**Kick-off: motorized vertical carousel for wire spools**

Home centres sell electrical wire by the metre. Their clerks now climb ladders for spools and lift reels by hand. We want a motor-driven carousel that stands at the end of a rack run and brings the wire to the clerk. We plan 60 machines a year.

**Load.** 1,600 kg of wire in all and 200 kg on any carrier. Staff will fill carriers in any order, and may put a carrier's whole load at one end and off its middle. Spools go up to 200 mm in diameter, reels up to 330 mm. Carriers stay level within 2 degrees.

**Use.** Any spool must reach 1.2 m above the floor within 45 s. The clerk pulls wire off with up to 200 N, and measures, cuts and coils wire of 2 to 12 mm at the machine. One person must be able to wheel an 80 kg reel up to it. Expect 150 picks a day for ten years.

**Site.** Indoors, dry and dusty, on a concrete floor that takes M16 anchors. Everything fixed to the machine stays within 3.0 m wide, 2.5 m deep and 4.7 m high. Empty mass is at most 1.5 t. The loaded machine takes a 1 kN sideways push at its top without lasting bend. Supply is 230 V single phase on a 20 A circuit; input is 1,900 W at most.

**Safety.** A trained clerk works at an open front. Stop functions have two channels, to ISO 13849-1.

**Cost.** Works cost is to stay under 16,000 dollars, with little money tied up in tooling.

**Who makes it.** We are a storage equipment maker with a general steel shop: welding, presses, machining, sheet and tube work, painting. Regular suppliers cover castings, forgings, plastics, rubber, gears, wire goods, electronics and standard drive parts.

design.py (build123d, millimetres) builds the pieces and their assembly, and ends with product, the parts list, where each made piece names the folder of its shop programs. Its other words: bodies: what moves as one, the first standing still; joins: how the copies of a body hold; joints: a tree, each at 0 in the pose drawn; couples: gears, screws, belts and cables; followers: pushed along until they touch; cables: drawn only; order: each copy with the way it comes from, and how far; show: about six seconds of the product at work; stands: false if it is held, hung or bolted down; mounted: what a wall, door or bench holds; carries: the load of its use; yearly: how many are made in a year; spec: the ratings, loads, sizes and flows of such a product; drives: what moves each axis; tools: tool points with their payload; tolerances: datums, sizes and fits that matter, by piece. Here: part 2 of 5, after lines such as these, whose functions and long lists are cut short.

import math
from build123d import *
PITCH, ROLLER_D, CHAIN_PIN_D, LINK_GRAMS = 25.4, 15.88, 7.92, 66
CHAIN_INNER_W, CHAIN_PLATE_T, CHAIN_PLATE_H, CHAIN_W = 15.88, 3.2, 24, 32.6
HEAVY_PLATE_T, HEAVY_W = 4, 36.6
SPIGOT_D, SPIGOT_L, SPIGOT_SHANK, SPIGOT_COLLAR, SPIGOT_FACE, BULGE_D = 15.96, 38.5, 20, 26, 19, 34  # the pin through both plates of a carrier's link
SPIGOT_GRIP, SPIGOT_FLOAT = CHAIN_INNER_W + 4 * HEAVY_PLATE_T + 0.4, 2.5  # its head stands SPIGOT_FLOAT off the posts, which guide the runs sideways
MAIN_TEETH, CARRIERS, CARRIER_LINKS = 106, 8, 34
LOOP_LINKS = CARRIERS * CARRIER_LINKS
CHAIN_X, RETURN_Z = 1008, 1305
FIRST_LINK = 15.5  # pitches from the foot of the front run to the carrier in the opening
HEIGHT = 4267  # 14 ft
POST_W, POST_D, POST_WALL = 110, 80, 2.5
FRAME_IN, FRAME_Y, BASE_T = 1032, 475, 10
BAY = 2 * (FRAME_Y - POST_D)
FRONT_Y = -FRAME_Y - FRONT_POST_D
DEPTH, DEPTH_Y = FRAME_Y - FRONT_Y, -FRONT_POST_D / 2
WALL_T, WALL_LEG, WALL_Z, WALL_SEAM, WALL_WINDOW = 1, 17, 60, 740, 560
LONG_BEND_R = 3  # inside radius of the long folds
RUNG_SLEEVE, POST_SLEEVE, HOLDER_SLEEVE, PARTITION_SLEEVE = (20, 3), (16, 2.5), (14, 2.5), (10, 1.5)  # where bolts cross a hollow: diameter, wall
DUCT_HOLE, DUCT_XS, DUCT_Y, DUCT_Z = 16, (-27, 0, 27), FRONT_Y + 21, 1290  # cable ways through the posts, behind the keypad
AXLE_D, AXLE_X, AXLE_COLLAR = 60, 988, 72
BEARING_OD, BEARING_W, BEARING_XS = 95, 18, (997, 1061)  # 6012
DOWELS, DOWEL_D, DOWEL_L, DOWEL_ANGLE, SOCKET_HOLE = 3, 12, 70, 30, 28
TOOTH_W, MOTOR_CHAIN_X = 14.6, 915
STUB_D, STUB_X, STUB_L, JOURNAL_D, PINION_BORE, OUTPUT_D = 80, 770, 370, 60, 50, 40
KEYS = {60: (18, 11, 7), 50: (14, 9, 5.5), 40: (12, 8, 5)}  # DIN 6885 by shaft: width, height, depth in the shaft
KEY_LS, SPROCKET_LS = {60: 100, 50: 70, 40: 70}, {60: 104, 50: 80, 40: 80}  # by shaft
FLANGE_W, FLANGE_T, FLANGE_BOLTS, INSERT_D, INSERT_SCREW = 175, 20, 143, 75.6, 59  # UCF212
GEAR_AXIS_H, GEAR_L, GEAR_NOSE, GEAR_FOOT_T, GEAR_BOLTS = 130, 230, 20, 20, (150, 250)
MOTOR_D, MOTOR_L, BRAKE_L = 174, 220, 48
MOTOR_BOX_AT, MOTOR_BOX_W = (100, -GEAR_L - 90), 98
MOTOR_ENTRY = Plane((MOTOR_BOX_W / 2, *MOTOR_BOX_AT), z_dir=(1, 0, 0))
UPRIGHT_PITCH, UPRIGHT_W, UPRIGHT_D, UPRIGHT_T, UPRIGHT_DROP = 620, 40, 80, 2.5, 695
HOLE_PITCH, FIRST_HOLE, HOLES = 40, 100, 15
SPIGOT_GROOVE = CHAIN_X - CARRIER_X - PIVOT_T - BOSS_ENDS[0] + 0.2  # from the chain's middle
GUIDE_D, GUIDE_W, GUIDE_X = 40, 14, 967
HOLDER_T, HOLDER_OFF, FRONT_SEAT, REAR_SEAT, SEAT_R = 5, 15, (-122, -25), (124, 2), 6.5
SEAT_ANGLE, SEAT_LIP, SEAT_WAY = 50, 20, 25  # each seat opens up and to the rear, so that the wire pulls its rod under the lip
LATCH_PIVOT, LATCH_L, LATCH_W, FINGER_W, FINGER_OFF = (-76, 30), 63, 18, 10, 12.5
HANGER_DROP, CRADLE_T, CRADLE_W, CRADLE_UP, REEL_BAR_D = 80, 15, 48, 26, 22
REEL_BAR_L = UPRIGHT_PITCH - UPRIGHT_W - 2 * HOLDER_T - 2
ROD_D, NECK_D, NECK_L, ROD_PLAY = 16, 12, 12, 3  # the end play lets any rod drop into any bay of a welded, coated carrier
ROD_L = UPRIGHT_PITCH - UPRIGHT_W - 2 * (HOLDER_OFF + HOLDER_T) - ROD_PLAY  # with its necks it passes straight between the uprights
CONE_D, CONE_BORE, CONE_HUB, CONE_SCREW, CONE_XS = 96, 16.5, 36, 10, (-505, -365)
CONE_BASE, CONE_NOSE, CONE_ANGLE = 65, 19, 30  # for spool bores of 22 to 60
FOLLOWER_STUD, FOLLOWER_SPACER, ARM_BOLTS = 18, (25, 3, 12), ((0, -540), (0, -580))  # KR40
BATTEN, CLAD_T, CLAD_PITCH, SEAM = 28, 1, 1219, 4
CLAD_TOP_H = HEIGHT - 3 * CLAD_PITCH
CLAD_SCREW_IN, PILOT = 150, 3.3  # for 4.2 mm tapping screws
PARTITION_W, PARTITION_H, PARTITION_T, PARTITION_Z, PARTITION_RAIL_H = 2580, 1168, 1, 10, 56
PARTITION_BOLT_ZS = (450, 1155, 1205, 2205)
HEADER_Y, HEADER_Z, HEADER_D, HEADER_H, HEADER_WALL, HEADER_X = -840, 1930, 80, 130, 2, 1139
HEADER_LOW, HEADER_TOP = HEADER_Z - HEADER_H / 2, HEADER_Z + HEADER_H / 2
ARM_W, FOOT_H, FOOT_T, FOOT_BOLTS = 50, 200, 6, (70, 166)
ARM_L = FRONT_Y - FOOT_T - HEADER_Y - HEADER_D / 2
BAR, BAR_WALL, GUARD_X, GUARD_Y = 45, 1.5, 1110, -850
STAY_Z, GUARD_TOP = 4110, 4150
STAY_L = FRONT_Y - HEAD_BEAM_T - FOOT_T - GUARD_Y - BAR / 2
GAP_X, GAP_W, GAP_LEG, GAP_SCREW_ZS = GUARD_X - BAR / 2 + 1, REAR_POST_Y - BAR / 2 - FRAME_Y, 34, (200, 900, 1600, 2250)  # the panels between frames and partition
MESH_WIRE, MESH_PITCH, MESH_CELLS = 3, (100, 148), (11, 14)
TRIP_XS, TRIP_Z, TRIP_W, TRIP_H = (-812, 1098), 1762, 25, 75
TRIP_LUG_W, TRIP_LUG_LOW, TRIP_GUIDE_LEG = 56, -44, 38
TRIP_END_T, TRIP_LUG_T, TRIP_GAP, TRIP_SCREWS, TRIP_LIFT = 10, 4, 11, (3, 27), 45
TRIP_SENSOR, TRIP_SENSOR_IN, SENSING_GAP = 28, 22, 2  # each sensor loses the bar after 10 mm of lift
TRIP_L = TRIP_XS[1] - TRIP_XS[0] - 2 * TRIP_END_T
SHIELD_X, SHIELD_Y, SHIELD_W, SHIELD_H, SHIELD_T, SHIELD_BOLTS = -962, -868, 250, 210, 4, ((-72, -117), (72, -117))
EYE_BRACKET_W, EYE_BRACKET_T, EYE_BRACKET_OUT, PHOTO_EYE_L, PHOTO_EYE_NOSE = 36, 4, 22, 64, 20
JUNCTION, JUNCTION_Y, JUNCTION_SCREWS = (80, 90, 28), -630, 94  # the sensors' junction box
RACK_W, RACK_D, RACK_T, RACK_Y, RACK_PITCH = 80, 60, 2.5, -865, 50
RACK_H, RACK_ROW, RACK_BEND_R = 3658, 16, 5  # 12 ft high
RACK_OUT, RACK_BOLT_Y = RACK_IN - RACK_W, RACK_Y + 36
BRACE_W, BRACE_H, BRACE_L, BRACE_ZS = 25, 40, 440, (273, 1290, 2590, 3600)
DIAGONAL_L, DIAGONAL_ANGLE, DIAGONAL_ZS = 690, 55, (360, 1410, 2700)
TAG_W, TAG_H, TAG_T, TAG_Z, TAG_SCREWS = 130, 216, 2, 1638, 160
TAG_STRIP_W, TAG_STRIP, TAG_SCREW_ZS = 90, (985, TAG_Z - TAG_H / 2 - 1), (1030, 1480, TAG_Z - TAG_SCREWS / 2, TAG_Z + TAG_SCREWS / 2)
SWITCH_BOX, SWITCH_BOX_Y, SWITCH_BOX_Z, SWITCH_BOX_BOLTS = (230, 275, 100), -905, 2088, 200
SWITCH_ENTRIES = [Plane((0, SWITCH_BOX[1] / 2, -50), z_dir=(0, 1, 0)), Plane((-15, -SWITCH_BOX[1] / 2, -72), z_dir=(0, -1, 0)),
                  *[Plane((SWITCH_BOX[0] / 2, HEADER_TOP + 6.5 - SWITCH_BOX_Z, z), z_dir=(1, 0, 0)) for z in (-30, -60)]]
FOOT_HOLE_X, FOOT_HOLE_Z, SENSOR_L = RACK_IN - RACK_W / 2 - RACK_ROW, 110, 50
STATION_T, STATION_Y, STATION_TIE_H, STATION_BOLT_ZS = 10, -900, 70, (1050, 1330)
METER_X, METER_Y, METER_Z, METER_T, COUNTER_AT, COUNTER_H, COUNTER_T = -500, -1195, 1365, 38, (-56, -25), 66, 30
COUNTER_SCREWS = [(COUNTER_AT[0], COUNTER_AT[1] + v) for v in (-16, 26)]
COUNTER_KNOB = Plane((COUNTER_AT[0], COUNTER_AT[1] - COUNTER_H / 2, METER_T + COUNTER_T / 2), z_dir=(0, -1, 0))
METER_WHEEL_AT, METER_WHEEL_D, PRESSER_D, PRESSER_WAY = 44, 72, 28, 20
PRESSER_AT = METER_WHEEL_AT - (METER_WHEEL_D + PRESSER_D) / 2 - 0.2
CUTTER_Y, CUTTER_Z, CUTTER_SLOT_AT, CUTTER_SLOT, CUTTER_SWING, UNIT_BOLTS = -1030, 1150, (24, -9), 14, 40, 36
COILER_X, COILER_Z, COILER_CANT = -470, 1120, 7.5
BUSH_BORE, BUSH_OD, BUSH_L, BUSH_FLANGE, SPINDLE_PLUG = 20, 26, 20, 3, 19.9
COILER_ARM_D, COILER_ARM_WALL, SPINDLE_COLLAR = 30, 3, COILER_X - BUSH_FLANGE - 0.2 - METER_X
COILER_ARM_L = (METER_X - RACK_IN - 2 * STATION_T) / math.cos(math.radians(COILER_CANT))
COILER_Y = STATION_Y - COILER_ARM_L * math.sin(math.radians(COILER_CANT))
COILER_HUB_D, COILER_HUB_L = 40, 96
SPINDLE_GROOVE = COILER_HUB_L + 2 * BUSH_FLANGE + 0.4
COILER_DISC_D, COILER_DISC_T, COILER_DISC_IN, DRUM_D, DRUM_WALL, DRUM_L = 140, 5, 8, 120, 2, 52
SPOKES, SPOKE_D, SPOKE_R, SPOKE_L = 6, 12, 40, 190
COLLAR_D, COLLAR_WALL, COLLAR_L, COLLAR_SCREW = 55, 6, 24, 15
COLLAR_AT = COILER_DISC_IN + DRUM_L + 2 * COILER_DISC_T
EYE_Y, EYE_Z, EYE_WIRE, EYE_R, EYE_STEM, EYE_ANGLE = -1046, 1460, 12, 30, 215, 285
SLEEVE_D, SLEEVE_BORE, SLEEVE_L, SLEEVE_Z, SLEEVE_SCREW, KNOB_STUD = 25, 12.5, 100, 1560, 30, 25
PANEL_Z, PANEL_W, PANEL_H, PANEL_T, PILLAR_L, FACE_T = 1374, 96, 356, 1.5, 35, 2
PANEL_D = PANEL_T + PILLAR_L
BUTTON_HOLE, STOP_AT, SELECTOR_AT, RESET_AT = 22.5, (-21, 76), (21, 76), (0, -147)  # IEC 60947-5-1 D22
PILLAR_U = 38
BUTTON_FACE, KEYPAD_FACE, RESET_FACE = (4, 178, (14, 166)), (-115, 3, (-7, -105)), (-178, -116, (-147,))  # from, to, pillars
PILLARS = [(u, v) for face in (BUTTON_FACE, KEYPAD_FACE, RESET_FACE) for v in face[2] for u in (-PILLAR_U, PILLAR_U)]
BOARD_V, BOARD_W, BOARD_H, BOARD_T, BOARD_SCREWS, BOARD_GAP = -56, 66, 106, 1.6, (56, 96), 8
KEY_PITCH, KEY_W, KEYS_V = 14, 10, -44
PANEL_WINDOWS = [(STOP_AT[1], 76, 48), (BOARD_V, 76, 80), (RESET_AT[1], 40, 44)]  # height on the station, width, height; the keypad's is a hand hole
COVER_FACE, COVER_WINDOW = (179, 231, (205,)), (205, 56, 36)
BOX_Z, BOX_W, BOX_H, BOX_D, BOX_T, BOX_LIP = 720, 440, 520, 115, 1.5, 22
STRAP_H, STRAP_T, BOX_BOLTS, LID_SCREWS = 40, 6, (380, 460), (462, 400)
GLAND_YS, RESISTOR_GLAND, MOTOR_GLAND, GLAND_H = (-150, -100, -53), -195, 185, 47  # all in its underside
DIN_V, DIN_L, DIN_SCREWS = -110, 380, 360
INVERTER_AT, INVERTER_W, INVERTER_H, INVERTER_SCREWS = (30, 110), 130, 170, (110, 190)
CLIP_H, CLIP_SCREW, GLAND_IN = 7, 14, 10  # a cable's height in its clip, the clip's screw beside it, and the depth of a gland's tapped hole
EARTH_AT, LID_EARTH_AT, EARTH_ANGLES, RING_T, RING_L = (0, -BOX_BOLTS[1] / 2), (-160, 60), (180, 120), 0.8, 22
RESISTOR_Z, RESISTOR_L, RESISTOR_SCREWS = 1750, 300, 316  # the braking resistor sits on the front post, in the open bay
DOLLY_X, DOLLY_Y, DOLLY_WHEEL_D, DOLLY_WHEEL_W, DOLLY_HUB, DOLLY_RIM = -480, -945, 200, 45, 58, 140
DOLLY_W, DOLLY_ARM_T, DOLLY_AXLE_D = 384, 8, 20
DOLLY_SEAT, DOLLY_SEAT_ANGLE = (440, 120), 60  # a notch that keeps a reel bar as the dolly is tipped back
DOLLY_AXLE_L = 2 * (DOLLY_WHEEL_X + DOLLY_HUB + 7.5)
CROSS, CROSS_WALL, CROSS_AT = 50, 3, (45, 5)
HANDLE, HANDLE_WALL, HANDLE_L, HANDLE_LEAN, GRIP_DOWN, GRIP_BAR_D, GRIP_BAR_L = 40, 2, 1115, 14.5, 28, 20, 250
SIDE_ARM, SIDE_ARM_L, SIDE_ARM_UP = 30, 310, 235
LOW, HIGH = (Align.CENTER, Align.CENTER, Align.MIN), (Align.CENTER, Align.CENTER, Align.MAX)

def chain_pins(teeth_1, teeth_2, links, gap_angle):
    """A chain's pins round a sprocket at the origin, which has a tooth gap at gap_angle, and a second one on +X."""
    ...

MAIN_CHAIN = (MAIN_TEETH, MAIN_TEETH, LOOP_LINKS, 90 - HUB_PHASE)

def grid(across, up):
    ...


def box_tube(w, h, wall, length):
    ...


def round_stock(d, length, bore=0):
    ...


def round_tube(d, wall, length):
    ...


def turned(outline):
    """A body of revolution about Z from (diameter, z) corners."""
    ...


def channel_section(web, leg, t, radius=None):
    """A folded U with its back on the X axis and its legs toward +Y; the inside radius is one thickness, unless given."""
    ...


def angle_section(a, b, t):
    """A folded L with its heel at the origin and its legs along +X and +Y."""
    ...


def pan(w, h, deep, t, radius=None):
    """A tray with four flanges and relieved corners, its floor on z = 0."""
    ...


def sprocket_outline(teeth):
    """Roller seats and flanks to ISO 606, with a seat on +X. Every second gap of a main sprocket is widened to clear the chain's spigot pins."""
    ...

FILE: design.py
def make_spool_holder():
    front, rear = ([Vector(seat) + Vector(along, side * SEAT_R).rotate(Axis.Z, SEAT_ANGLE) for along, side in ((ramp, -1), (0, -1), (0, 1), (SEAT_LIP, 1))]
                   for seat, ramp in ((FRONT_SEAT, 32), (REAR_SEAT, 88)))
    with BuildPart() as holder:
        with BuildSketch() as outline:
            Polygon((-178, -60), (176, -20), (174, 30), *rear, (110, 32), (80, 54), (50, 46), (-58, 40), (-94, 52), *front, (-126, 13), (-156, 10), align=None)
            fillet([v for v in outline.vertices() if min(v.distance_to(FRONT_SEAT), v.distance_to(REAR_SEAT)) > 2 * SEAT_R], 2.5)
            with Locations(FRONT_SEAT, REAR_SEAT):
                Circle(SEAT_R, mode=Mode.SUBTRACT)
        extrude(amount=HOLDER_T / 2, both=True)
        with GridLocations(0, HOLE_PITCH, 1, 2):
            Hole(4.5)
        with Locations(LATCH_PIVOT):
            Hole(2.5)
    return holder.part


def make_holder_sleeve():
    return round_tube(*HOLDER_SLEEVE, UPRIGHT_W - UPRIGHT_T)


def make_holder_spacer():
    """A cross that spans the upright's flanges."""
    with BuildPart() as spacer:
        with BuildSketch():
            RectangleRounded(UPRIGHT_D + 2, 18, 2)
            SlotCenterToCenter(HOLE_PITCH, 26, rotation=90)
        extrude(amount=HOLDER_OFF / 2, both=True)
        with GridLocations(0, HOLE_PITCH, 1, 2):
            Hole(4.5)
    return spacer.part


def make_rod_latch():
    """A strut in line with the seat's mouth: a rising rod pushes it straight against its pivot. Its weight shuts it, until its finger lies on the rod."""
    with BuildPart() as latch:
        with BuildSketch():
            SlotCenterPoint((LATCH_L / 2, 0), (0, 0), LATCH_W)
            Circle(LATCH_L, mode=Mode.INTERSECT)
            with Locations((LATCH_L - 4, -FINGER_OFF)):
                SlotOverall(42, FINGER_W)
        extrude(amount=HOLDER_T / 2, both=True)
        Hole(2.75)
    return latch.part


def make_spool_rod():
    end, shoulder = ROD_L / 2 + NECK_L, ROD_L / 2
    half = [(ROD_D, shoulder), (NECK_D, shoulder), (NECK_D, end - 1), (NECK_D - 2, end), (0, end)]
    return turned([(d, -z) for d, z in reversed(half)] + half)


def make_spool_cone():
    nose = 27 + (CONE_BASE - CONE_NOSE) / 2 / math.tan(math.radians(CONE_ANGLE))
    with BuildPart() as cone:
        add(turned([(CONE_BORE, 0), (CONE_HUB, 0), (CONE_HUB, 22), (CONE_D, 22), (CONE_D, 27), (CONE_BASE, 27), (CONE_NOSE, nose), (CONE_BORE, nose)]))
        with BuildSketch(Plane.YZ), Locations((0, CONE_SCREW)):
            Circle(2.5)
        extrude(amount=CONE_HUB, mode=Mode.SUBTRACT)
    return cone.part


def make_reel_hanger():
    with BuildPart() as hanger:
        with BuildSketch() as outline:
            with Locations((0, HOLE_PITCH)):
                Rectangle(UPRIGHT_D, HOLE_PITCH + HANGER_DROP + 26, align=(Align.CENTER, Align.MAX))
            fillet(outline.vertices().group_by(Axis.Y)[0], 30)
            fillet(outline.vertices().group_by(Axis.Y)[-1], 4)
        extrude(amount=HOLDER_T / 2, both=True)
        with GridLocations(0, HOLE_PITCH, 1, 2):
            Hole(4.5)
    return hanger.part


def make_hanger_cradle():
    with BuildPart() as cradle:
        with BuildSketch():
            SlotCenterPoint((0, CRADLE_UP), (0, 1), CRADLE_W)
            SlotCenterPoint((0, CRADLE_UP), (0, 1), REEL_BAR_D + 2, mode=Mode.SUBTRACT)
            split(bisect_by=Plane.XZ.offset(-CRADLE_UP))
        extrude(amount=CRADLE_T / 2, both=True)
    return cradle.part


def make_reel_bar():
    return round_stock(REEL_BAR_D, REEL_BAR_L)


# ---------------------------------------------------------------- cladding, partition and guard


def clad_screw_heights(height):
    return (CLAD_SCREW_IN, height - CLAD_SCREW_IN)


CLAD_SCREW_ZS = [k * CLAD_PITCH + z for k, height in enumerate([CLAD_PITCH] * 3 + [CLAD_TOP_H]) for z in clad_screw_heights(height)]


def make_cladding_batten():
    with BuildPart() as batten:
        add(box_tube(BATTEN, BATTEN, BAR_WALL, HEIGHT - BASE_T))
        with BuildSketch(Plane.XZ), Locations(*[(0, z - BASE_T) for z in CLAD_SCREW_ZS]):
            Circle(PILOT / 2)
        extrude(amount=BATTEN, mode=Mode.SUBTRACT)
    return batten.part


def cladding(height):
    with BuildPart() as panel:
        extrude(Plane.XY.offset(SEAM / 2) * channel_section(DEPTH, BATTEN, CLAD_T), amount=height - SEAM)
        with BuildSketch(Plane.YZ), Locations(*[(CLAD_T + BATTEN / 2, z) for z in clad_screw_heights(height)]):
            Circle(2.5)
        extrude(amount=DEPTH, both=True, mode=Mode.SUBTRACT)
    return panel.part


def make_cladding_panel():
    return cladding(CLAD_PITCH)


def make_top_cladding_panel():
    return cladding(CLAD_TOP_H)


PARTITION_ZS = [PARTITION_Z + (k + 0.5) * (PARTITION_H + 1) for k in range(2)]


def make_partition_panel():
    with BuildPart() as panel:
        add(pan(PARTITION_W, PARTITION_H, 20, PARTITION_T, LONG_BEND_R))
        with GridLocations(2 * GUARD_X, 0, 2, 1), Locations(*[(0, z - PARTITION_ZS[k // 2]) for k, z in enumerate(PARTITION_BOLT_ZS)]):
            Box(12, 6.6, 2 * PARTITION_T, mode=Mode.SUBTRACT)  # slots, as the posts' spacing varies
    return panel.part


def make_partition_rail():
    with BuildPart() as rail:
        Box(2 * GUARD_X - BAR - 6, PARTITION_RAIL_H, 2 * PARTITION_T, align=LOW)
    return rail.part


def make_partition_post():
    with BuildPart() as post:
        add(box_tube(BAR, BAR, BAR_WALL, GUARD_TOP - FOOT_T))
        for d, way in ((6.6, 1), (PARTITION_SLEEVE[0] + 0.2, -1)):  # for the bolts in front, for their sleeves behind
            with BuildSketch(Plane.XZ), Locations(*[(0, z - FOOT_T) for z in PARTITION_BOLT_ZS]):
                Circle(d / 2)
            extrude(amount=way * BAR, mode=Mode.SUBTRACT)
    return post.part


def make_partition_sleeve():
    return round_tube(*PARTITION_SLEEVE, BAR - BAR_WALL)


def make_gap_panel():
    """It closes the gap between a frame and the partition. Both legs have all the holes, so that it fits either side."""
    with BuildPart() as panel:
        extrude(channel_section(GAP_W, GAP_LEG, PARTITION_T, LONG_BEND_R), amount=2 * PARTITION_H + 1)
        for r, zs in ((2.25, GAP_SCREW_ZS), (3.3, PARTITION_BOLT_ZS)):
            with BuildSketch(Plane.YZ), Locations(*[(GUARD_X - GAP_X, z - PARTITION_Z) for z in zs]):
                Circle(r)
            extrude(amount=GAP_W, both=True, mode=Mode.SUBTRACT)
    return panel.part


def make_foot_plate():
    with BuildPart() as plate:
        with BuildSketch():
            RectangleRounded(POST_W, FOOT_H, 6)
        extrude(amount=FOOT_T)
        with Locations(*grid(*FOOT_BOLTS)):
            Hole(5.5)
    return plate.part


def make_stay():
    return box_tube(BAR, BAR, BAR_WALL, STAY_L)


def make_guard_header():
    return box_tube(HEADER_D, HEADER_H, HEADER_WALL, 2 * HEADER_X)


def make_header_arm():
    with BuildPart() as arm:
        add(box_tube(ARM_W, HEADER_H, HEADER_WALL, ARM_L))
        with BuildSketch(Plane.YZ), Locations((0, JUNCTION_Y - HEADER_Y - HEADER_D / 2)), GridLocations(0, JUNCTION_SCREWS, 1, 2):
            Circle(PILOT / 2)
        extrude(amount=ARM_W, mode=Mode.SUBTRACT)
    return arm.part


def make_guard_post():
    return box_tube(BAR, BAR, BAR_WALL, GUARD_TOP - HEADER_TOP)


def make_guard_top_rail():
    return box_tube(BAR, BAR, BAR_WALL, 2 * GUARD_X + BAR)


def make_trip_bar():
    return box_tube(TRIP_W, TRIP_H, HEADER_WALL, TRIP_L)


def make_trip_bar_end():
    with BuildPart() as end:
        with BuildSketch():
            RectangleRounded(TRIP_W, TRIP_H, 4)
        extrude(amount=TRIP_END_T)
        with Locations(*[(0, v) for v in TRIP_SCREWS]):
            Hole(4)
    return end.part


def trip_slot():
    """The bar's two shoulder screws rise in it."""
    with BuildSketch() as slot, Locations((0, (sum(TRIP_SCREWS) + TRIP_LIFT) / 2)):
        SlotOverall(TRIP_SCREWS[1] - TRIP_SCREWS[0] + TRIP_LIFT + 10, 10.5, rotation=90)
    return slot.sketch


def make_trip_bar_lug():
    with BuildPart() as lug:
        with BuildSketch() as outline:
            with Locations((0, TRIP_LUG_LOW)):
                Rectangle(TRIP_LUG_W, HEADER_LOW - TRIP_Z - TRIP_LUG_LOW, align=(Align.CENTER, Align.MIN))
            fillet(outline.vertices().group_by(Axis.Y)[0], 6)
            add(trip_slot(), mode=Mode.SUBTRACT)
        extrude(amount=TRIP_LUG_T)
        with Locations((0, -TRIP_SENSOR)):
            Hole(6.25)
    return lug.part


def make_trip_bar_guide():
    """The right lug: a channel round the bar's end, with the sensor in its rear leg."""
    with BuildPart() as guide:
        with BuildSketch(Plane((0, TRIP_LUG_LOW, TRIP_LUG_T), (1, 0, 0), (0, 1, 0))):
            add(channel_section(TRIP_LUG_W, TRIP_GUIDE_LEG, TRIP_LUG_T))
        extrude(amount=HEADER_LOW - TRIP_Z - TRIP_LUG_LOW)
        extrude(trip_slot(), amount=TRIP_LUG_T, mode=Mode.SUBTRACT)
        with BuildSketch(Plane.YZ), Locations((-TRIP_SENSOR, -TRIP_SENSOR_IN)):
            Circle(6.25)
        extrude(amount=TRIP_LUG_W, mode=Mode.SUBTRACT)
    return guide.part


def shield_plate(w, h):
    with BuildPart() as plate:
        with BuildSketch():
            RectangleRounded(w, h, 6, align=(Align.CENTER, Align.MAX))
        extrude(amount=SHIELD_T)
        with Locations(*SHIELD_BOLTS):
            Hole(5.5)
    return plate.part


def make_trip_sensor_shield():
    return shield_plate(SHIELD_W, SHIELD_H)


def make_shield_hanger():
    return shield_plate(180, 135)


def make_photo_eye_bracket():
    with BuildPart() as bracket:
        with BuildSketch():
            RectangleRounded(2 * EYE_BRACKET_OUT, EYE_BRACKET_W, 3)
        extrude(amount=EYE_BRACKET_T)
        Hole(9.25)
    return bracket.part


# ---------------------------------------------------------------- rack post and wire station


def make_rack_post():
    row = RACK_BOLT_Y - RACK_Y
    with BuildPart() as post:
        extrude(channel_section(RACK_W, RACK_D, RACK_T, RACK_BEND_R), amount=RACK_H)
        with BuildSketch(Plane.XZ):
            with Locations(*[(u, z) for u in (-RACK_ROW, RACK_ROW) for z in range(4 * RACK_PITCH, RACK_H - RACK_PITCH, RACK_PITCH)]):
                Trapezoid(14, 22, 80, rotation=180)
            with Locations((-RACK_ROW, FOOT_HOLE_Z)):
                Circle(DUCT_HOLE / 2)
        extrude(amount=-RACK_T, mode=Mode.SUBTRACT)
        with BuildSketch(Plane.YZ):
            with Locations(*[(row, z) for z in STATION_BOLT_ZS]):
                Circle(4.5)
        extrude(amount=RACK_W, mode=Mode.SUBTRACT)
        with BuildSketch(Plane.YZ):
            with Locations((row, SWITCH_BOX_Z)), GridLocations(0, SWITCH_BOX_BOLTS, 1, 2):
                Circle(4.5)
            with Locations(*[(row, z) for z in TAG_SCREW_ZS]):
                Circle(2.25)
        extrude(amount=-RACK_W, mode=Mode.SUBTRACT)
    return post.part


def make_rack_brace():
    return box_tube(BRACE_W, BRACE_H, BAR_WALL, BRACE_L)


def make_rack_diagonal():
    return box_tube(BRACE_W, BRACE_H, BAR_WALL, DIAGONAL_L)


def make_tag():
    with BuildPart() as tag:
        with BuildSketch(), Locations((14 - TAG_W / 2, 0)):
            RectangleRounded(TAG_W, TAG_H, 8)
        extrude(amount=TAG_T)
        with GridLocations(0, TAG_SCREWS, 1, 2):
            Hole(2.25)
    return tag.part


def make_tag_strip():
    with BuildPart() as strip:
        with BuildSketch(), Locations((14 - TAG_STRIP_W / 2, sum(TAG_STRIP) / 2 - TAG_Z)):
            RectangleRounded(TAG_STRIP_W, TAG_STRIP[1] - TAG_STRIP[0], 4)
        extrude(amount=TAG_T)
        with Locations(*[(0, z - TAG_Z) for z in TAG_SCREW_ZS[:2]]):
            Hole(2.25)
    return strip.part


def make_station_plate():
    """Drawn in the machine's y and z. Its tail reaches the front post, so that the wire's pull doesn't twist the rack post."""
    front, back, foot = STATION_Y - 25, RACK_Y + RACK_D, FRONT_Y - FOOT_T
    low, under, over, high = STATION_BOLT_ZS[0] - 25, COILER_Z - STATION_TIE_H / 2, COILER_Z + STATION_TIE_H / 2, STATION_BOLT_ZS[-1] + 25
    with BuildPart() as plate:
        with BuildSketch() as outline:
            Polygon((front, under), (RACK_Y, low), (back, low), (back, under), (foot, under), (foot, over), (back, over), (back, high), (RACK_Y, high), (front, over), align=None)
            fillet(outline.vertices().filter_by_position(Axis.X, front, back), 8)
        extrude(amount=STATION_T)
        with Locations(*[(RACK_BOLT_Y, z) for z in STATION_BOLT_ZS]):
            Hole(4.5)
    return plate.part


def make_coiler_arm():
    """It slants forward between two parallel plates."""
    face = Vector(0, 0, 1).rotate(Axis.Y, COILER_CANT)
    with BuildPart() as arm:
        with Locations((0, 0, -COILER_ARM_D)):
            add(round_tube(COILER_ARM_D, COILER_ARM_WALL, COILER_ARM_L + 2 * COILER_ARM_D))
        split(bisect_by=Plane((0, 0, 0), z_dir=face))
        split(bisect_by=Plane((0, 0, COILER_ARM_L), z_dir=-face))
    return arm.part


def make_meter_arm():
    """Drawn in the machine's y and z. It rises from the coiler arm past the cutter and the meter to the guide sleeve."""
    front, back, top = METER_Y - 22, METER_Y + 22, SLEEVE_Z + SLEEVE_L
    with BuildPart() as arm:
        with BuildSketch() as outline:
            Polygon((COILER_Y + 28, COILER_Z - 28), (COILER_Y + 28, 1185), (back, 1280), (back, 1390), (EYE_Y + 20, 1535), (EYE_Y + 20, top), (EYE_Y - 20, top),
                    (EYE_Y - 20, 1545), (front, 1400), (front, 1255), (CUTTER_Y - 32, 1190), (CUTTER_Y - 32, COILER_Z - 28), align=None)
            fillet(outline.vertices(), 12)
            with Locations((CUTTER_Y - CUTTER_SLOT_AT[0], CUTTER_Z + CUTTER_SLOT_AT[1])):
                SlotCenterPoint((-20, 0), (0, 0), CUTTER_SLOT + 4, mode=Mode.SUBTRACT)  # the wire lies through here and the cutter's slot
        extrude(amount=STATION_T)
        with Locations((COILER_Y, COILER_Z)):
            Hole(SPINDLE_PLUG / 2 + 0.15)
        with Locations((METER_Y, METER_Z), (CUTTER_Y, CUTTER_Z)), GridLocations(0, UNIT_BOLTS, 1, 2):
            Hole(3.6)
    return arm.part


def make_coiler_spindle():
    plug, back, end = SPINDLE_PLUG, 1 - SPINDLE_COLLAR - STATION_T, SPINDLE_GROOVE + 4
    with BuildPart() as spindle:
        add(turned([(0, back), (plug - 2, back), (plug, back + 1), (plug, -SPINDLE_COLLAR), (COILER_ARM_D, -SPINDLE_COLLAR), (COILER_ARM_D, 0), (19.94, 0), (19.94, end - 0.5), (18.94, end), (0, end)]))
        with Locations((0, 0, SPINDLE_GROOVE)):
            add(round_stock(25, 1.3, 19), mode=Mode.SUBTRACT)  # groove for DIN 471 20 x 1.2
    return spindle.part


def make_coiler_hub():
    seat, step, end = COILER_HUB_D - 0.5, COLLAR_AT - 2 * COILER_DISC_T, COILER_HUB_L  # the coated flange slides off this seat
    with BuildPart() as hub:
        add(turned([(BUSH_OD, 0.5), (BUSH_OD + 1, 0), (COILER_HUB_D - 1, 0), (COILER_HUB_D, 0.5), (COILER_HUB_D, step - 1), (seat, step),
                    (seat, end - 1), (seat - 2, end), (BUSH_OD + 1, end), (BUSH_OD, end - 0.5)]))
        with BuildSketch(Plane.YZ), Locations((0, COLLAR_AT + COLLAR_SCREW)):
            Circle(3)  # the flange's thumb screws drive the hub here
        extrude(amount=COILER_HUB_D, both=True, mode=Mode.SUBTRACT)
    return hub.part


def make_coiler_disc():
    return round_stock(COILER_DISC_D, COILER_DISC_T, COILER_HUB_D + 0.3)


def make_coiler_drum():
    with BuildPart() as drum:
        add(round_tube(DRUM_D, DRUM_WALL, DRUM_L))
        with BuildSketch(Plane.XZ), Locations((0, DRUM_L - 14)):
            Circle(7)  # the wire's end is hooked in here
        extrude(amount=DRUM_D, mode=Mode.SUBTRACT)
    return drum.part


def make_coiler_spoke():
    return round_stock(SPOKE_D, SPOKE_L)


def make_coiler_collar():
    with BuildPart() as collar:
        add(round_tube(COLLAR_D, COLLAR_WALL, COLLAR_L))
        with BuildSketch(Plane.YZ), Locations((0, COLLAR_SCREW)):
            Circle(2.5)
        extrude(amount=COLLAR_D, both=True, mode=Mode.SUBTRACT)
    return collar.part


def make_guide_sleeve():
    with BuildPart() as sleeve:
        add(round_stock(SLEEVE_D, SLEEVE_L, SLEEVE_BORE))
        with BuildSketch(Plane.XZ), Locations((0, SLEEVE_SCREW)):
            Circle(3)
        extrude(amount=SLEEVE_D, mode=Mode.SUBTRACT)
    return sleeve.part


def make_wire_guide():
    with BuildPart() as guide:
        with BuildLine(Plane.XZ):
            Line((0, EYE_STEM), (0, 0))
            CenterArc((-EYE_R, 0), EYE_R, 0, -EYE_ANGLE)
        with BuildSketch(Plane.XY.offset(EYE_STEM)):
            Circle(EYE_WIRE / 2)
        sweep()
    return guide.part


# ---------------------------------------------------------------- control station and enclosure


def make_station_box():
    with BuildPart() as box:
        add(pan(PANEL_W, PANEL_H, PANEL_D, PANEL_T))
        with BuildSketch():
            with Locations(*PILLARS):
                Circle(2.25)
            for v, w, h in PANEL_WINDOWS:
                with Locations((0, v)):
                    RectangleRounded(w, h, 4)
        extrude(amount=PANEL_T, mode=Mode.SUBTRACT)
    return box.part


def face_plate(low, high, rows, buttons=()):
    with BuildPart() as plate:
        with BuildSketch(), Locations((0, (low + high) / 2)):
            RectangleRounded(PANEL_W, high - low, 3)
        extrude(amount=FACE_T)
        with Locations(*[(u, v) for v in rows for u in (-PILLAR_U, PILLAR_U)]):
            Hole(2.25)
        for button in buttons:
            with Locations(button):
                Hole(BUTTON_HOLE / 2)
    return plate.part


def make_button_plate():
    return face_plate(*BUTTON_FACE, (STOP_AT, SELECTOR_AT))


def make_reset_plate():
    return face_plate(*RESET_FACE, (RESET_AT,))


def make_duct_cover():
    return face_plate(*COVER_FACE)


def make_keypad_plate():
    with BuildPart() as plate:
        add(face_plate(*KEYPAD_FACE))
        with BuildSketch(), Locations((0, KEYS_V)), GridLocations(KEY_PITCH, KEY_PITCH, 3, 4):
            RectangleRounded(KEY_W + 0.6, KEY_W + 0.6, 1)
        extrude(amount=FACE_T, mode=Mode.SUBTRACT)
        with Locations((0, BOARD_V)), Locations(*grid(*BOARD_SCREWS)):
            Hole(2.1)
    return plate.part


def make_keypad_board():
    with BuildPart() as board:
        Box(BOARD_W, BOARD_H, BOARD_T, align=LOW)
        with Locations(*grid(*BOARD_SCREWS)):
            Hole(1.6)
    return board.part


def make_enclosure_strap():
    with BuildPart() as strap:
        Box(BAY - 2 * WALL_T, STRAP_H, STRAP_T, align=LOW)
        with GridLocations(BOX_BOLTS[0] / 2, 0, 3, 1):  # the middle one is for the earth screw
            Hole(3)
    return strap.part


DEVICE_SCREWS = {
    "rail": [(u * DIN_SCREWS / 2, DIN_V) for u in (-1, 1)],
    "inverter": [(INVERTER_AT[0] + u, INVERTER_AT[1] + v) for u, v in grid(*INVERTER_SCREWS)],
}


def make_enclosure():
    with BuildPart() as box:
        add(pan(BOX_W, BOX_H, BOX_D - 2 * BOX_T, BOX_T))
        with Locations((0, 0, BOX_D - 2 * BOX_T)), GridLocations(0, BOX_H - BOX_T, 1, 2):
            Box(BOX_W - 6 * BOX_T, BOX_T, 2 * BOX_T - 0.3, align=LOW)  # top and bottom reach the lid
        with BuildSketch(Plane.XZ):  # a lip turns outward on each long side
            with Locations((BOX_W / 2 - BOX_T + BOX_LIP, BOX_D)):
                add(channel_section(2 * BOX_LIP, 3 * BOX_T, BOX_T), rotation=180)
                Rectangle(BOX_LIP, BOX_LIP, align=(Align.MIN, Align.MAX), mode=Mode.SUBTRACT)
            mirror(about=Plane.YZ)
        extrude(amount=BOX_H / 2 - 3 * BOX_T, both=True)
        with Locations(EARTH_AT, *grid(*BOX_BOLTS)):
            Hole(3.3)
        with Locations(*sum(DEVICE_SCREWS.values(), grid(*LID_SCREWS))):
            Hole(PILOT / 2)
        with BuildSketch(Plane.XZ), Locations(*[(y, GLAND_H) for y in (*GLAND_YS, RESISTOR_GLAND, MOTOR_GLAND)]):
            Circle(8.25)
        extrude(amount=BOX_H, mode=Mode.SUBTRACT)
    return box.part


def make_enclosure_lid():
    """Its top is folded back over the whole box, as a roof against oil from the chains."""
    with BuildPart() as lid:
        with BuildSketch(Plane.YZ), Locations((BOX_H / 2 + 2 * BOX_T, BOX_T)):
            add(angle_section(BOX_H + 2 * BOX_T, BOX_D + 3 * BOX_T, BOX_T), rotation=180)
        extrude(amount=BOX_W / 2 + BOX_LIP, both=True)
        with BuildSketch(), Locations((0, -200), (0, 200)), GridLocations(20, 0, 12, 1):
            SlotOverall(50, 4, rotation=90)  # air for the inverter
        extrude(amount=BOX_T, mode=Mode.SUBTRACT)
        with Locations(*grid(*LID_SCREWS)):
            Hole(2.5)
        with Locations(LID_EARTH_AT):
            Hole(3.3)
    return lid.part


# ---------------------------------------------------------------- reel dolly


def make_dolly_arm():
    floor = -DOLLY_WHEEL_D / 2
    with BuildPart() as arm:
        with BuildSketch() as outline:
            Polygon((-30, -40), (30, -46), (410, 64), (455, floor), (478, floor), (487, -43), (531, -59), (493, 136), (471, 143), (-30, 22), align=None)
            fillet(outline.vertices(), 5)
            with Locations(Pos(*DOLLY_SEAT) * Rot(0, 0, DOLLY_SEAT_ANGLE)):
                SlotCenterPoint((25, 0), (0, 0), REEL_BAR_D + 1, mode=Mode.SUBTRACT)
        extrude(amount=DOLLY_ARM_T)
        Hole(DOLLY_AXLE_D / 2 + 0.15)
    return arm.part


def make_dolly_cross_tube():
    return box_tube(CROSS, CROSS, CROSS_WALL, DOLLY_W)

def make_dolly_handle():
    with BuildPart() as handle:
        with Locations((0, 0, -HANDLE)):
            add(box_tube(HANDLE, HANDLE, HANDLE_WALL, HANDLE_L + HANDLE))
        split(bisect_by=Plane.XY.rotated((HANDLE_LEAN, 0, 0)))
        with BuildSketch(Plane.YZ), Locations((0, HANDLE_L - GRIP_DOWN)):
            Circle(GRIP_BAR_D / 2 + 0.25)
        extrude(amount=HANDLE, both=True, mode=Mode.SUBTRACT)
    return handle.part


def make_dolly_grip_bar():
    return round_tube(GRIP_BAR_D, HANDLE_WALL, GRIP_BAR_L)


def make_dolly_side_arm():
    return box_tube(SIDE_ARM, SIDE_ARM, HANDLE_WALL, SIDE_ARM_L)


def make_dolly_axle():
    return round_stock(DOLLY_AXLE_D, DOLLY_AXLE_L)


# ---------------------------------------------------------------- bought: fasteners

WASHERS = {10: (20, 2, 10.5), 12: (24, 2.5, 13)}  # ISO 7089: outside, thickness, bore
HEXAGONS = {4: (7, 2.8, 3.2), 6: (10, 4, 5.2), 8: (13, 5.3, 6.8), 10: (16, 6.4, 8.4), 12: (18, 7.5, 10.8), 16: (24, 10, 14.8), 20: (30, 12.5, 18)}  # across flats, head, nut


def hexagon(flats, height, bore=0):
    with BuildPart() as prism:
        with BuildSketch():
            RegularPolygon(flats / 2, 6, major_radius=False)
        extrude(amount=height)
        if bore:
            Hole(bore / 2)
    return prism.part


def make_bolt(d, length):
    with BuildPart() as bolt:
        add(hexagon(*HEXAGONS[d][:2]))
        Cylinder(d / 2, length, align=HIGH)
    return bolt.part


def make_nut(d):
    return hexagon(HEXAGONS[d][0], HEXAGONS[d][2], d)


def make_lock_nut(d):
    flats, _, height = HEXAGONS[d]
    with BuildPart() as nut:
        add(make_nut(d))
        add(turned([(d, height), (0.94 * flats, height), (0.8 * flats, height + 0.3 * d), (d, height + 0.3 * d)]))
    return nut.part


def make_pan_screw(d, length, head, height):
    with BuildPart() as screw:
        add(turned([(0, -length), (d, -length), (d, 0), (head, 0), (head, 0.5 * height), (0.62 * head, height), (0, height)]))
        with Locations((0, 0, height)):
            Box(0.5 * head, 0.12 * head, height, mode=Mode.SUBTRACT)
            Box(0.12 * head, 0.5 * head, height, mode=Mode.SUBTRACT)
    return screw.part


def socket_screw(outline, key):
    top = outline[-1][1]
    with BuildPart() as screw:
        add(turned(outline))
        with Locations((0, 0, top - 0.7 * key)):
            add(hexagon(key, key), mode=Mode.SUBTRACT)
    return screw.part


def make_set_screw():
    return socket_screw([(0, -10), (8, -10), (8, 0), (0, 0)], 4)


def make_shoulder_screw():
    return socket_screw([(0, -13), (8, -13), (8, 0), (10, 0), (10, 16), (16, 16), (16, 23), (0, 23)], 5)


def make_dowel():
    return turned([(0, 0), (DOWEL_D - 2, 0), (DOWEL_D, 1), (DOWEL_D, DOWEL_L - 1), (DOWEL_D - 2, DOWEL_L), (0, DOWEL_L)])


def make_thumb_screw(length):
    return turned([(0, -length), (5, -length), (5, 0), (10, 0), (10, 7.5), (20, 7.5), (20, 11.5), (0, 11.5)])


def make_star_knob():
    with BuildPart() as knob:
        add(turned([(0, -KNOB_STUD), (6, -KNOB_STUD), (6, 0), (22, 0), (22, 16), (56, 20), (56, 32), (0, 34)]))
        with PolarLocations(32, 7):
            Hole(9)
    return knob.part


def circlip(inner, outer, t, lugs):
    """lugs: the diameter on which the plier lugs stand."""
    with BuildPart() as ring:
        add(round_stock(outer, t, inner))
        with PolarLocations(lugs / 2, 2, -90 / math.sqrt(inner), 360 / math.sqrt(inner)):
            Cylinder(1.7 * t, t, align=LOW)
            Hole(0.7 * t)
        Box(outer, inner / 8, t, align=(Align.MIN, Align.CENTER, Align.MIN), mode=Mode.SUBTRACT)
    return ring.part


def make_key(shaft):
    with BuildPart() as key:
        with BuildSketch(Plane.YZ.offset(shaft / 2 - KEYS[shaft][2])):
            SlotOverall(KEY_LS[shaft], KEYS[shaft][0], rotation=90)
        extrude(amount=KEYS[shaft][1])
    return key.part


def make_pillar():
    with BuildPart() as pillar:
        add(hexagon(7, PILLAR_L))
        Cylinder(2, 8, align=HIGH)
        with Locations((0, 0, PILLAR_L)):
            Hole(2, 10)
    return pillar.part


def make_clinch_nut():
    return turned([(4, -0.9), (5.4, -0.9), (5.4, 0), (7.9, 0), (7.9, 2), (4, 2)])


def make_flanged_bush():
    """The flange's underside lies on z = 0."""
    sunk = BUSH_FLANGE - BUSH_L
    return turned([(BUSH_BORE, sunk), (BUSH_OD, sunk), (BUSH_OD, 0), (32, 0), (32, BUSH_FLANGE), (BUSH_BORE, BUSH_FLANGE)])


def make_axle_cap():
    """Its spring claws bite into the axle; they are drawn as a plain bore"""
    return turned([(DOLLY_AXLE_D, 0), (33, 0), (33, 4), (24, 9.5), (10, 11.5), (0, 11.5), (0, 11), (10, 11), (23.5, 9), (32, 3.8), (32, 0.5), (DOLLY_AXLE_D, 2)])


def make_cable_gland():
    with BuildPart() as gland:
        add(turned([(0, -8), (16, -8), (16, 0), (15.2, 0), (15.2, 5.5), (21.2, 5.5), (21.2, 19), (15.2, 25), (0, 25)]))
        add(hexagon(19, 3.5))
        Hole(5)
    return gland.part


def tube_plug(w, h, wall, out):
    with BuildPart() as plug:
        with BuildSketch():
            RectangleRounded(w, h, 2 * wall)
        extrude(amount=out)
        with Locations((0, 0, -15)):
            add(box_tube(w - 2 * wall, h - 2 * wall, wall, 15))
    return plug.part


def make_grommet():
    return turned([(10, -2), (20, -2), (20, 0), (DUCT_HOLE, 0), (DUCT_HOLE, RACK_T), (18, RACK_T), (DUCT_HOLE, RACK_T + 2), (10, RACK_T + 2)])


def make_cable_bush():
    return turned([(9.2, -2), (20, -2), (20, 0), (DUCT_HOLE + 0.4, 0), (DUCT_HOLE + 0.4, POST_D), (DUCT_HOLE - 2, POST_D + 2), (12, POST_D + 2), (12, 2)])


def make_cable_tie():
    """Drawn tight round the mesh's lowest wire and three cables."""
    with BuildPart() as tie:
        with BuildSketch():
            bundle = Polygon((0, 0), (22, 0), (25, 3), (25, 8), (16, 15.5), (12, 15.5), (0, 4), align=None)
            offset(amount=1.2)
            with Locations((14, 18)):
                Rectangle(7, 5)
            add(bundle, mode=Mode.SUBTRACT)
        extrude(amount=2.4, both=True)
    return tie.part


def make_cable_clip():
    """A P-clip with its screw at the origin; the cable runs along Y."""
    with BuildPart() as clip:
        with BuildSketch(Plane.XZ):
            with Locations((-CLIP_SCREW, 0)):
                Rectangle(CLIP_SCREW + 7, 2, align=Align.MIN)
            with Locations((-CLIP_SCREW, CLIP_H)):
                Circle(CLIP_H)
                Circle(5.05, mode=Mode.SUBTRACT)
        extrude(amount=6, both=True)
        Hole(2.5)
    return clip.part


def make_ring_terminal():
    with BuildPart() as terminal:
        with BuildSketch():
            Circle(6)
            Rectangle(12, 4, align=(Align.MIN, Align.CENTER))
            Circle(3.2, mode=Mode.SUBTRACT)
        extrude(amount=RING_T)
        with BuildSketch(Plane.YZ.offset(RING_L)), Locations((0, 3)):
            Circle(2.8)
            Circle(1.2, mode=Mode.SUBTRACT)
        extrude(amount=-12)
    return terminal.part


def grip(bar, d, length):
    """A closed sleeve, stretched over a bar whose end lies on z = 0."""
    bore = 0.97 * bar
    return turned([(0, 0), (bore, 0), (bore, -length), (d, -length), (d, 1), (d - 6, 4), (0, 4)])


# ---------------------------------------------------------------- bought: chains, bearings and gearmotor


def chain_link(outer, pitch, plate_t, pin_l, pinned=False):
    gap = CHAIN_INNER_W + outer * (2 * plate_t + 0.4)
    with BuildPart() as link:
        with BuildSketch():
            SlotCenterToCenter(pitch, CHAIN_PLATE_H - 3 * outer)
            if pinned:
                Circle(BULGE_D / 2)
        extrude(amount=gap / 2 + plate_t, both=True)
        if pinned:
            Cylinder(SPIGOT_COLLAR / 2, SPIGOT_GRIP)  # collars bring an inner link to the outer ones' width
            Hole(SPIGOT_SHANK / 2)
        Box(3 * pitch, pitch, gap, mode=Mode.SUBTRACT)
        with GridLocations(pitch, 0, 2, 1):
            if outer:
                Cylinder(CHAIN_PIN_D / 2, pin_l)
            else:
                Cylinder(ROLLER_D / 2, gap)
                Hole(CHAIN_PIN_D / 2 + 0.1)
    return link.part.solid()


def laid_chain(pins, links):
    """One link from each pin to the next."""
    places = [Location((p + q) / 2, (0, 0, math.degrees(math.atan2(q.Y - p.Y, q.X - p.X)))) for p, q in zip(pins, pins[1:] + pins[:1])]
    return Part(Compound([link.moved(place) for link, place in zip(links, places)]).wrapped)


def make_chain(chain):
    return laid_chain(chain_pins(*chain), [chain_link(outer, PITCH, CHAIN_PLATE_T, CHAIN_W) for outer in (0, 1)] * (chain[2] // 2))


def make_carrying_chain():
    kinds = [[chain_link(outer, 2 * PITCH, HEAVY_PLATE_T, HEAVY_W, pinned) for pinned in (False, True)] for outer in (0, 1)]
    return laid_chain(chain_pins(*MAIN_CHAIN)[::2], [kinds[k % 2][(2 * k + 1) % CARRIER_LINKS == int(FIRST_LINK)] for k in range(LOOP_LINKS // 2)])


def make_chain_attachment():
    """The mid-pitch spigot pin that the chain's maker rivets through both plates of a link; its journal points along +Z."""
    head, grip, tip = CHAIN_X + SPIGOT_FLOAT - FRAME_IN, SPIGOT_GRIP / 2, SPIGOT_FACE + SPIGOT_L
    with BuildPart() as pin:
        add(turned([(0, head), (SPIGOT_COLLAR - 6, head), (SPIGOT_COLLAR, head + 2), (SPIGOT_COLLAR, -grip), (SPIGOT_SHANK, -grip), (SPIGOT_SHANK, grip), (SPIGOT_COLLAR, grip),
                    (SPIGOT_COLLAR, SPIGOT_FACE), (SPIGOT_D, SPIGOT_FACE), (SPIGOT_D, tip - 0.8), (SPIGOT_D - 1.6, tip), (0, tip)]))
        with Locations((0, 0, SPIGOT_GROOVE)):
            add(round_stock(SPIGOT_COLLAR, 1.1, 15.2), mode=Mode.SUBTRACT)  # groove for DIN 471 16 x 1
    return pin.part


def make_cam_follower():
    """KR40. Its ring runs on needles, but is drawn as one with the stud"""
    return socket_screw([(0, -36.5), (FOLLOWER_STUD, -36.5), (FOLLOWER_STUD, 0), (32, 0), (32, 0.8), (GUIDE_D - 2, 0.8), (GUIDE_D, 1.8),
                         (GUIDE_D, 19.8), (GUIDE_D - 2, 20.8), (32, 20.8), (32, 21.5), (0, 21.5)], 8)


def make_hub_sprocket(teeth, bore):
    """The teeth are centred on z = 0, the hub points to +Z, and the keyway and its set screw to +X."""
    (width, height, depth), length = KEYS[bore], SPROCKET_LS[bore]
    with BuildPart() as sprocket:
        extrude(sprocket_outline(teeth), amount=TOOTH_W / 2, both=True)
        with Locations((0, 0, -TOOTH_W / 2)):
            Cylinder(bore / 2 + 20, length, align=LOW)
        Hole(bore / 2 + 0.01)
        Box(bore / 2 - depth + height + 0.2, width, 3 * length, align=(Align.MIN, Align.CENTER, Align.CENTER), mode=Mode.SUBTRACT)
        with BuildSketch(Plane.YZ), Locations((0, length / 2)):
            Circle(4)
        extrude(amount=bore + 20, mode=Mode.SUBTRACT)
    return sprocket.part


def make_bearing_inner_ring():
    return turned([(AXLE_D, 0), (72, 0), (72, 5), (69, 7), (69, 11), (72, 13), (72, BEARING_W), (AXLE_D, BEARING_W)])


def make_bearing_outer_ring():
    """With its seals; the balls are drawn as one ring"""
    return turned([(BEARING_OD, 0), (BEARING_OD, BEARING_W), (85, BEARING_W), (85, BEARING_W - 1), (72.1, BEARING_W - 1),
                   (72.1, 13), (69.1, 11), (69.1, 7), (72.1, 5), (72.1, 1), (85, 1), (85, 0)])


def make_flange_bearing_housing():
    with BuildPart() as housing:
        with BuildSketch():
            RectangleRounded(FLANGE_W, FLANGE_W, (FLANGE_W - FLANGE_BOLTS) / 2)
        extrude(amount=FLANGE_T)
        with Locations((0, 0, FLANGE_T)):
            Cone(67.5, 62.5, 28, align=LOW)
        with Locations(Pos(0, 0, 35) * Rot(-90, 0, 0)):
            Cylinder(3.5, 76, align=LOW)  # grease nipple
        Cylinder(73, 14, align=LOW, mode=Mode.SUBTRACT)
        Hole(37.85)
        with Locations(*grid(FLANGE_BOLTS, FLANGE_BOLTS)):
            Hole(9.5)
    return housing.part


def make_flange_bearing_insert():
    with BuildPart() as insert:
        add(turned([(JOURNAL_D, 3.6), (INSERT_D, 3.6), (INSERT_D, 68.7), (JOURNAL_D, 68.7)]))
        with BuildSketch(Plane.YZ), Locations((0, INSERT_SCREW)):
            Circle(4)
        extrude(amount=INSERT_D, mode=Mode.SUBTRACT)
    return insert.part


def make_gearbox_case():
    """The gearmotor's pieces share one origin: the output shaft's shoulder, with the shaft along +Z and the feet at -Y."""
    with BuildPart() as case:
        with BuildSketch(Plane.XY.offset(-GEAR_NOSE)), Locations((0, -GEAR_AXIS_H)):
            RectangleRounded(190, GEAR_AXIS_H + 90, 30, align=(Align.CENTER, Align.MIN))
            Rectangle(GEAR_BOLTS[1] + 40, GEAR_FOOT_T, align=(Align.CENTER, Align.MIN))
        extrude(amount=GEAR_NOSE - GEAR_L)
        with Locations((0, 0, -2)):
            Cylinder(45, GEAR_NOSE - 2, align=HIGH)  # lip seal's boss
        Hole(25.1)
        with BuildSketch(Plane.XZ), Locations((0, -GEAR_L / 2)), Locations(*grid(*GEAR_BOLTS[::-1])):
            Circle(7)
        extrude(amount=GEAR_AXIS_H, mode=Mode.SUBTRACT)
    return case.part


def make_gearbox_shaft():
    end = SPROCKET_LS[OUTPUT_D]
    with BuildPart() as shaft:
        add(turned([(0, -130), (24.2, -130), (24.2, -150), (50, -150), (50, 0), (OUTPUT_D, 0), (OUTPUT_D, end - 1), (OUTPUT_D - 2, end), (0, end)]))
        with Locations((0, 0, end / 2)):
            add(make_key(OUTPUT_D))
    return shaft.part


def make_motor_stator():
    with BuildPart() as stator:
        with BuildSketch(Plane.XY.offset(-GEAR_L)):
            Circle(MOTOR_D / 2 - 10)
            with PolarLocations(MOTOR_D / 2 - 7, 24):
                Rectangle(14, 3)
        extrude(amount=-MOTOR_L)
        with Locations((0, 0, -GEAR_L), (0, 0, 14 - GEAR_L - MOTOR_L)):
            Cylinder(MOTOR_D / 2 + 1, 14, align=HIGH)  # end shields
        with Locations((0, *MOTOR_BOX_AT)):
            Box(MOTOR_BOX_W, 64, MOTOR_BOX_W)  # terminal box
        with Locations(MOTOR_ENTRY):
            Hole(8, GLAND_IN)
        with Locations((0, 0, -GEAR_L - MOTOR_L / 2)):
            Cylinder(42, MOTOR_L - 50, mode=Mode.SUBTRACT)
            Cylinder(12.1, MOTOR_L, mode=Mode.SUBTRACT)
    return stator.part


def make_motor_rotor():
    fan = -GEAR_L - MOTOR_L - BRAKE_L - 22
    with BuildPart() as rotor:
        add(turned([(0, fan - 12), (24, fan - 12), (24, -130.5), (0, -130.5)]))
        with Locations((0, 0, -GEAR_L - MOTOR_L / 2)):
            Cylinder(41.5, MOTOR_L - 70)
        with Locations((0, 0, fan)), PolarLocations(40, 7):
            Box(60, 3, 22)
    return rotor.part


def make_motor_brake():
    back = -GEAR_L - MOTOR_L
    return turned([(24.4, back), (128, back), (128, back - 9), (104, back - 9), (104, back - 18), (128, back - 18), (128, back - BRAKE_L), (24.4, back - BRAKE_L)])


def make_motor_cowl():
    back = -GEAR_L - MOTOR_L
    with BuildPart() as cowl:
        add(turned([(MOTOR_D, back), (MOTOR_D, back - 88), (MOTOR_D - 24, back - 100), (0, back - 100), (0, back - 99), (MOTOR_D - 25, back - 99), (MOTOR_D - 2, back - 87), (MOTOR_D - 2, back)]))
        with Locations((0, 0, back - 100)), PolarLocations(45, 16):
            Box(44, 6, 4, mode=Mode.SUBTRACT)
    return cowl.part


# ---------------------------------------------------------------- bought: electrics, wire station, mesh and wheels


def make_button_body():
    return turned([(0, -13), (22, -13), (22, 0), (29.5, 0), (29.5, 10), (27.5, 11), (18.3, 11), (18.3, 4), (0, 4)])


def make_button_contacts(width=24):
    with BuildPart() as contacts:
        add(turned([(22, -FACE_T), (29, -FACE_T), (29, -16), (0, -16), (0, -14), (22, -14)]))
        with Locations((0, 0, -16)):
            Box(width, 38, 31, align=HIGH)
    return contacts.part


def make_stop_head():
    with BuildPart() as head:
        add(turned([(0, 9.5), (18, 9.5), (18, 20), (40, 20), (40, 39), (0, 39)]))
        fillet(head.edges().group_by(Axis.Z)[-1], 9)
    return head.part


def make_selector_handle():
    with BuildPart() as handle:
        add(turned([(0, 4.2), (18, 4.2), (18, 13), (0, 13)]))
        with BuildSketch(Plane.XY.offset(12)):
            SlotOverall(28, 8, rotation=90)
        extrude(amount=13)
    return handle.part


def make_reset_cap():
    return turned([(0, 7.5), (18, 7.5), (18, 14), (0, 14)])


def make_key_mat():
    with BuildPart() as mat:
        Box(3 * KEY_PITCH + 4, 4 * KEY_PITCH + 4, 0.8, align=HIGH)
        with BuildSketch(), GridLocations(KEY_PITCH, KEY_PITCH, 3, 4):
            RectangleRounded(KEY_W, KEY_W, 1)
        extrude(amount=FACE_T + 3)
    return mat.part


def barrel_sensor(d, length):
    """A barrel with a thread of 1 mm pitch; the sensing face lies on z = 0."""
    return turned([(0, 0), (d, 0), (d, length - 10), (d - 3, length - 10), (d - 3, length), (0, length)])


def make_junction_box():
    w, h, deep = JUNCTION
    with BuildPart() as box:
        with BuildSketch():
            RectangleRounded(w, h, 5)
        extrude(amount=deep)
        with BuildSketch():
            SlotCenterToCenter(JUNCTION_SCREWS, 14)
        extrude(amount=3)
        with GridLocations(JUNCTION_SCREWS, 0, 2, 1):
            Hole(2.5)
    return box.part


def make_din_rail():
    """Top-hat rail EN 60715, 35 x 7.5."""
    with BuildPart() as rail:
        with BuildSketch(Plane.YZ):
            Polygon((0, 0), (13.5, 0), (13.5, 6.5), (17.5, 6.5), (17.5, 7.5), (12.5, 7.5), (12.5, 1), (0, 1), align=None)
            mirror(about=Plane.YZ)
        extrude(amount=DIN_L / 2, both=True)
        with GridLocations(DIN_SCREWS, 0, 2, 1):
            Hole(2.6)
    return rail.part


def rail_device(w, h, deep):
    with BuildPart() as device:
        with BuildSketch(Plane.YZ):
            Polygon((0, 7.5), (17.5, 7.5), (17.5, 6.5), (16.9, 6.5), (17.9, 3), (h / 2, 3), (h / 2, deep - 14), (20, deep - 14), (20, deep), (0, deep), align=None)
            mirror(about=Plane.YZ)
        extrude(amount=w / 2, both=True)
        with Locations((0, 0, deep - 14)), GridLocations(9, h - 12, int(w // 10), 2):
            Box(5, 5, 28, mode=Mode.SUBTRACT)  # terminals
    return device.part


def make_inverter():
    with BuildPart() as inverter:
        Box(INVERTER_W, 206, 3, align=LOW)
        with Locations((0, 0, 3)), GridLocations(14, 0, 10, 1):
            Box(4, INVERTER_H, 28, align=LOW)
        with Locations((0, 0, 31)):
            Box(INVERTER_W, INVERTER_H, 72, align=LOW)
        with Locations(*grid(*INVERTER_SCREWS)):
            Hole(2.5)
    return inverter.part


def make_braking_resistor():
    with BuildPart() as resistor:
        Box(56, RESISTOR_SCREWS + 19, 3, align=LOW)
        Box(56, RESISTOR_L, 30, align=LOW)
        with GridLocations(0, RESISTOR_SCREWS, 1, 2):
            Hole(2.5)
    return resistor.part


def make_disconnect():
    w, h, deep = SWITCH_BOX
    with BuildPart() as box:
        with BuildSketch():
            RectangleRounded(w, h, 5)
        extrude(amount=-deep)
        with Locations((0, 0, 12 - deep)):
            Box(w + 4, h + 4, 14, align=HIGH)  # door
        with Locations((0, 0, -deep)):
            Cylinder(30, 12, align=HIGH)
            Box(16, 70, 34, align=HIGH)  # handle
        with Locations((RACK_BOLT_Y - SWITCH_BOX_Y, 0)), GridLocations(0, SWITCH_BOX_BOLTS, 1, 2):
            Hole(4, 20)
        with Locations(*SWITCH_ENTRIES):
            Hole(8, GLAND_IN)
    return box.part


def make_meter_body():
    with BuildPart() as meter:
        with BuildSketch():
            RectangleRounded(170, 110, 50)
        extrude(amount=METER_T)
        with Locations((METER_WHEEL_AT, 0)):
            Hole(5.05)
        with BuildSketch(Plane.XY.offset(METER_T)), Locations((PRESSER_AT - PRESSER_WAY / 2, 0)):
            Rectangle(PRESSER_WAY + 16, 8.2)
        extrude(amount=-6, mode=Mode.SUBTRACT)
        with Locations((PRESSER_AT - PRESSER_WAY / 2, 0, METER_T - 6)):
            Box(PRESSER_WAY + 16, 16.2, 6.2, align=HIGH, mode=Mode.SUBTRACT)  # the pressure roller's slideway
        with GridLocations(0, UNIT_BOLTS, 1, 2):
            Hole(3, 14)
        with Locations(*[(*spot, METER_T) for spot in COUNTER_SCREWS]):
            Hole(2, 13)
    return meter.part


def make_meter_wheel():
    """It turns the counter through gears inside the body."""
    low = METER_T + 0.3
    return turned([(0, -2.3), (16, -2.3), (16, -0.3), (10, -0.3), (10, low), (METER_WHEEL_D, low), (METER_WHEEL_D, low + 35), (0, low + 35)])


def make_meter_roller():
    """The meter's spring presses it, and the wire, on the wheel. It is drawn as one with its slide"""
    with BuildPart() as roller:
        with Locations((0, 0, METER_T + 0.3)):
            Cylinder(PRESSER_D / 2, 35, align=LOW)
            Box(16, 8, 8, align=HIGH)
        with Locations((0, 0, METER_T - 6.1)):
            Box(16, 16, 6, align=HIGH)
    return roller.part


def make_meter_counter():
    with BuildPart() as counter:
        with BuildSketch(Plane.XY.offset(METER_T)), Locations(COUNTER_AT):
            RectangleRounded(28, COUNTER_H, 6)
        extrude(amount=COUNTER_T)
        with Locations(*COUNTER_SCREWS):
            Hole(2.25)
        with Locations(COUNTER_KNOB):
            Hole(3, 8)
    return counter.part


def make_meter_knob():
    return turned([(0, -8), (6, -8), (6, 0), (12, 0), (12, 8), (44, 8), (44, 34), (38, 38), (0, 38)])


def make_cutter_body():
    with BuildPart() as cutter:
        with BuildSketch():
            with Locations((8, 0)):
                RectangleRounded(64, 70, 8)
            with Locations(CUTTER_SLOT_AT):
                SlotCenterPoint((20, 0), (0, 0), CUTTER_SLOT, mode=Mode.SUBTRACT)  # the wire is laid in from the front
        extrude(amount=30)
        add(turned([(0, 30), (12, 30), (12, 38.2), (20, 38.2), (20, 42), (0, 42)]))
        with GridLocations(0, UNIT_BOLTS, 1, 2):
            Hole(3, 14)
    return cutter.part


def make_cutter_lever():
    """Its blade comes down over the slot, and drives the wire toward the slot's closed end."""
    with BuildPart() as lever:
        with BuildSketch(Plane.XY.offset(30.1)):
            Polygon((50, 0), (50, 26), (8, 26), (-14, 12), (-14, -14), (6, -14), (12, 0), align=None)
            Circle(6.05, mode=Mode.SUBTRACT)
        extrude(amount=8)
        with BuildSketch(Plane.YZ.offset(14)):
            Polygon((0, 30.6), (6, 38.1), (0, 38.1), align=None)  # bevel
        extrude(amount=30, mode=Mode.SUBTRACT)
        with Locations(Pos(48, 14, 44) * Rot(0, 90, 0)):
            Cylinder(13, 112, align=LOW)
    return lever.part


def make_guard_mesh():
    with BuildPart() as mesh:
        with BuildSketch():  # square wires in one plane
            Rectangle(*[pitch * cells + MESH_WIRE for pitch, cells in zip(MESH_PITCH, MESH_CELLS)])
            with GridLocations(*MESH_PITCH, *MESH_CELLS):
                Rectangle(*[pitch - MESH_WIRE for pitch in MESH_PITCH], mode=Mode.SUBTRACT)
        extrude(amount=MESH_WIRE)
    return mesh.part
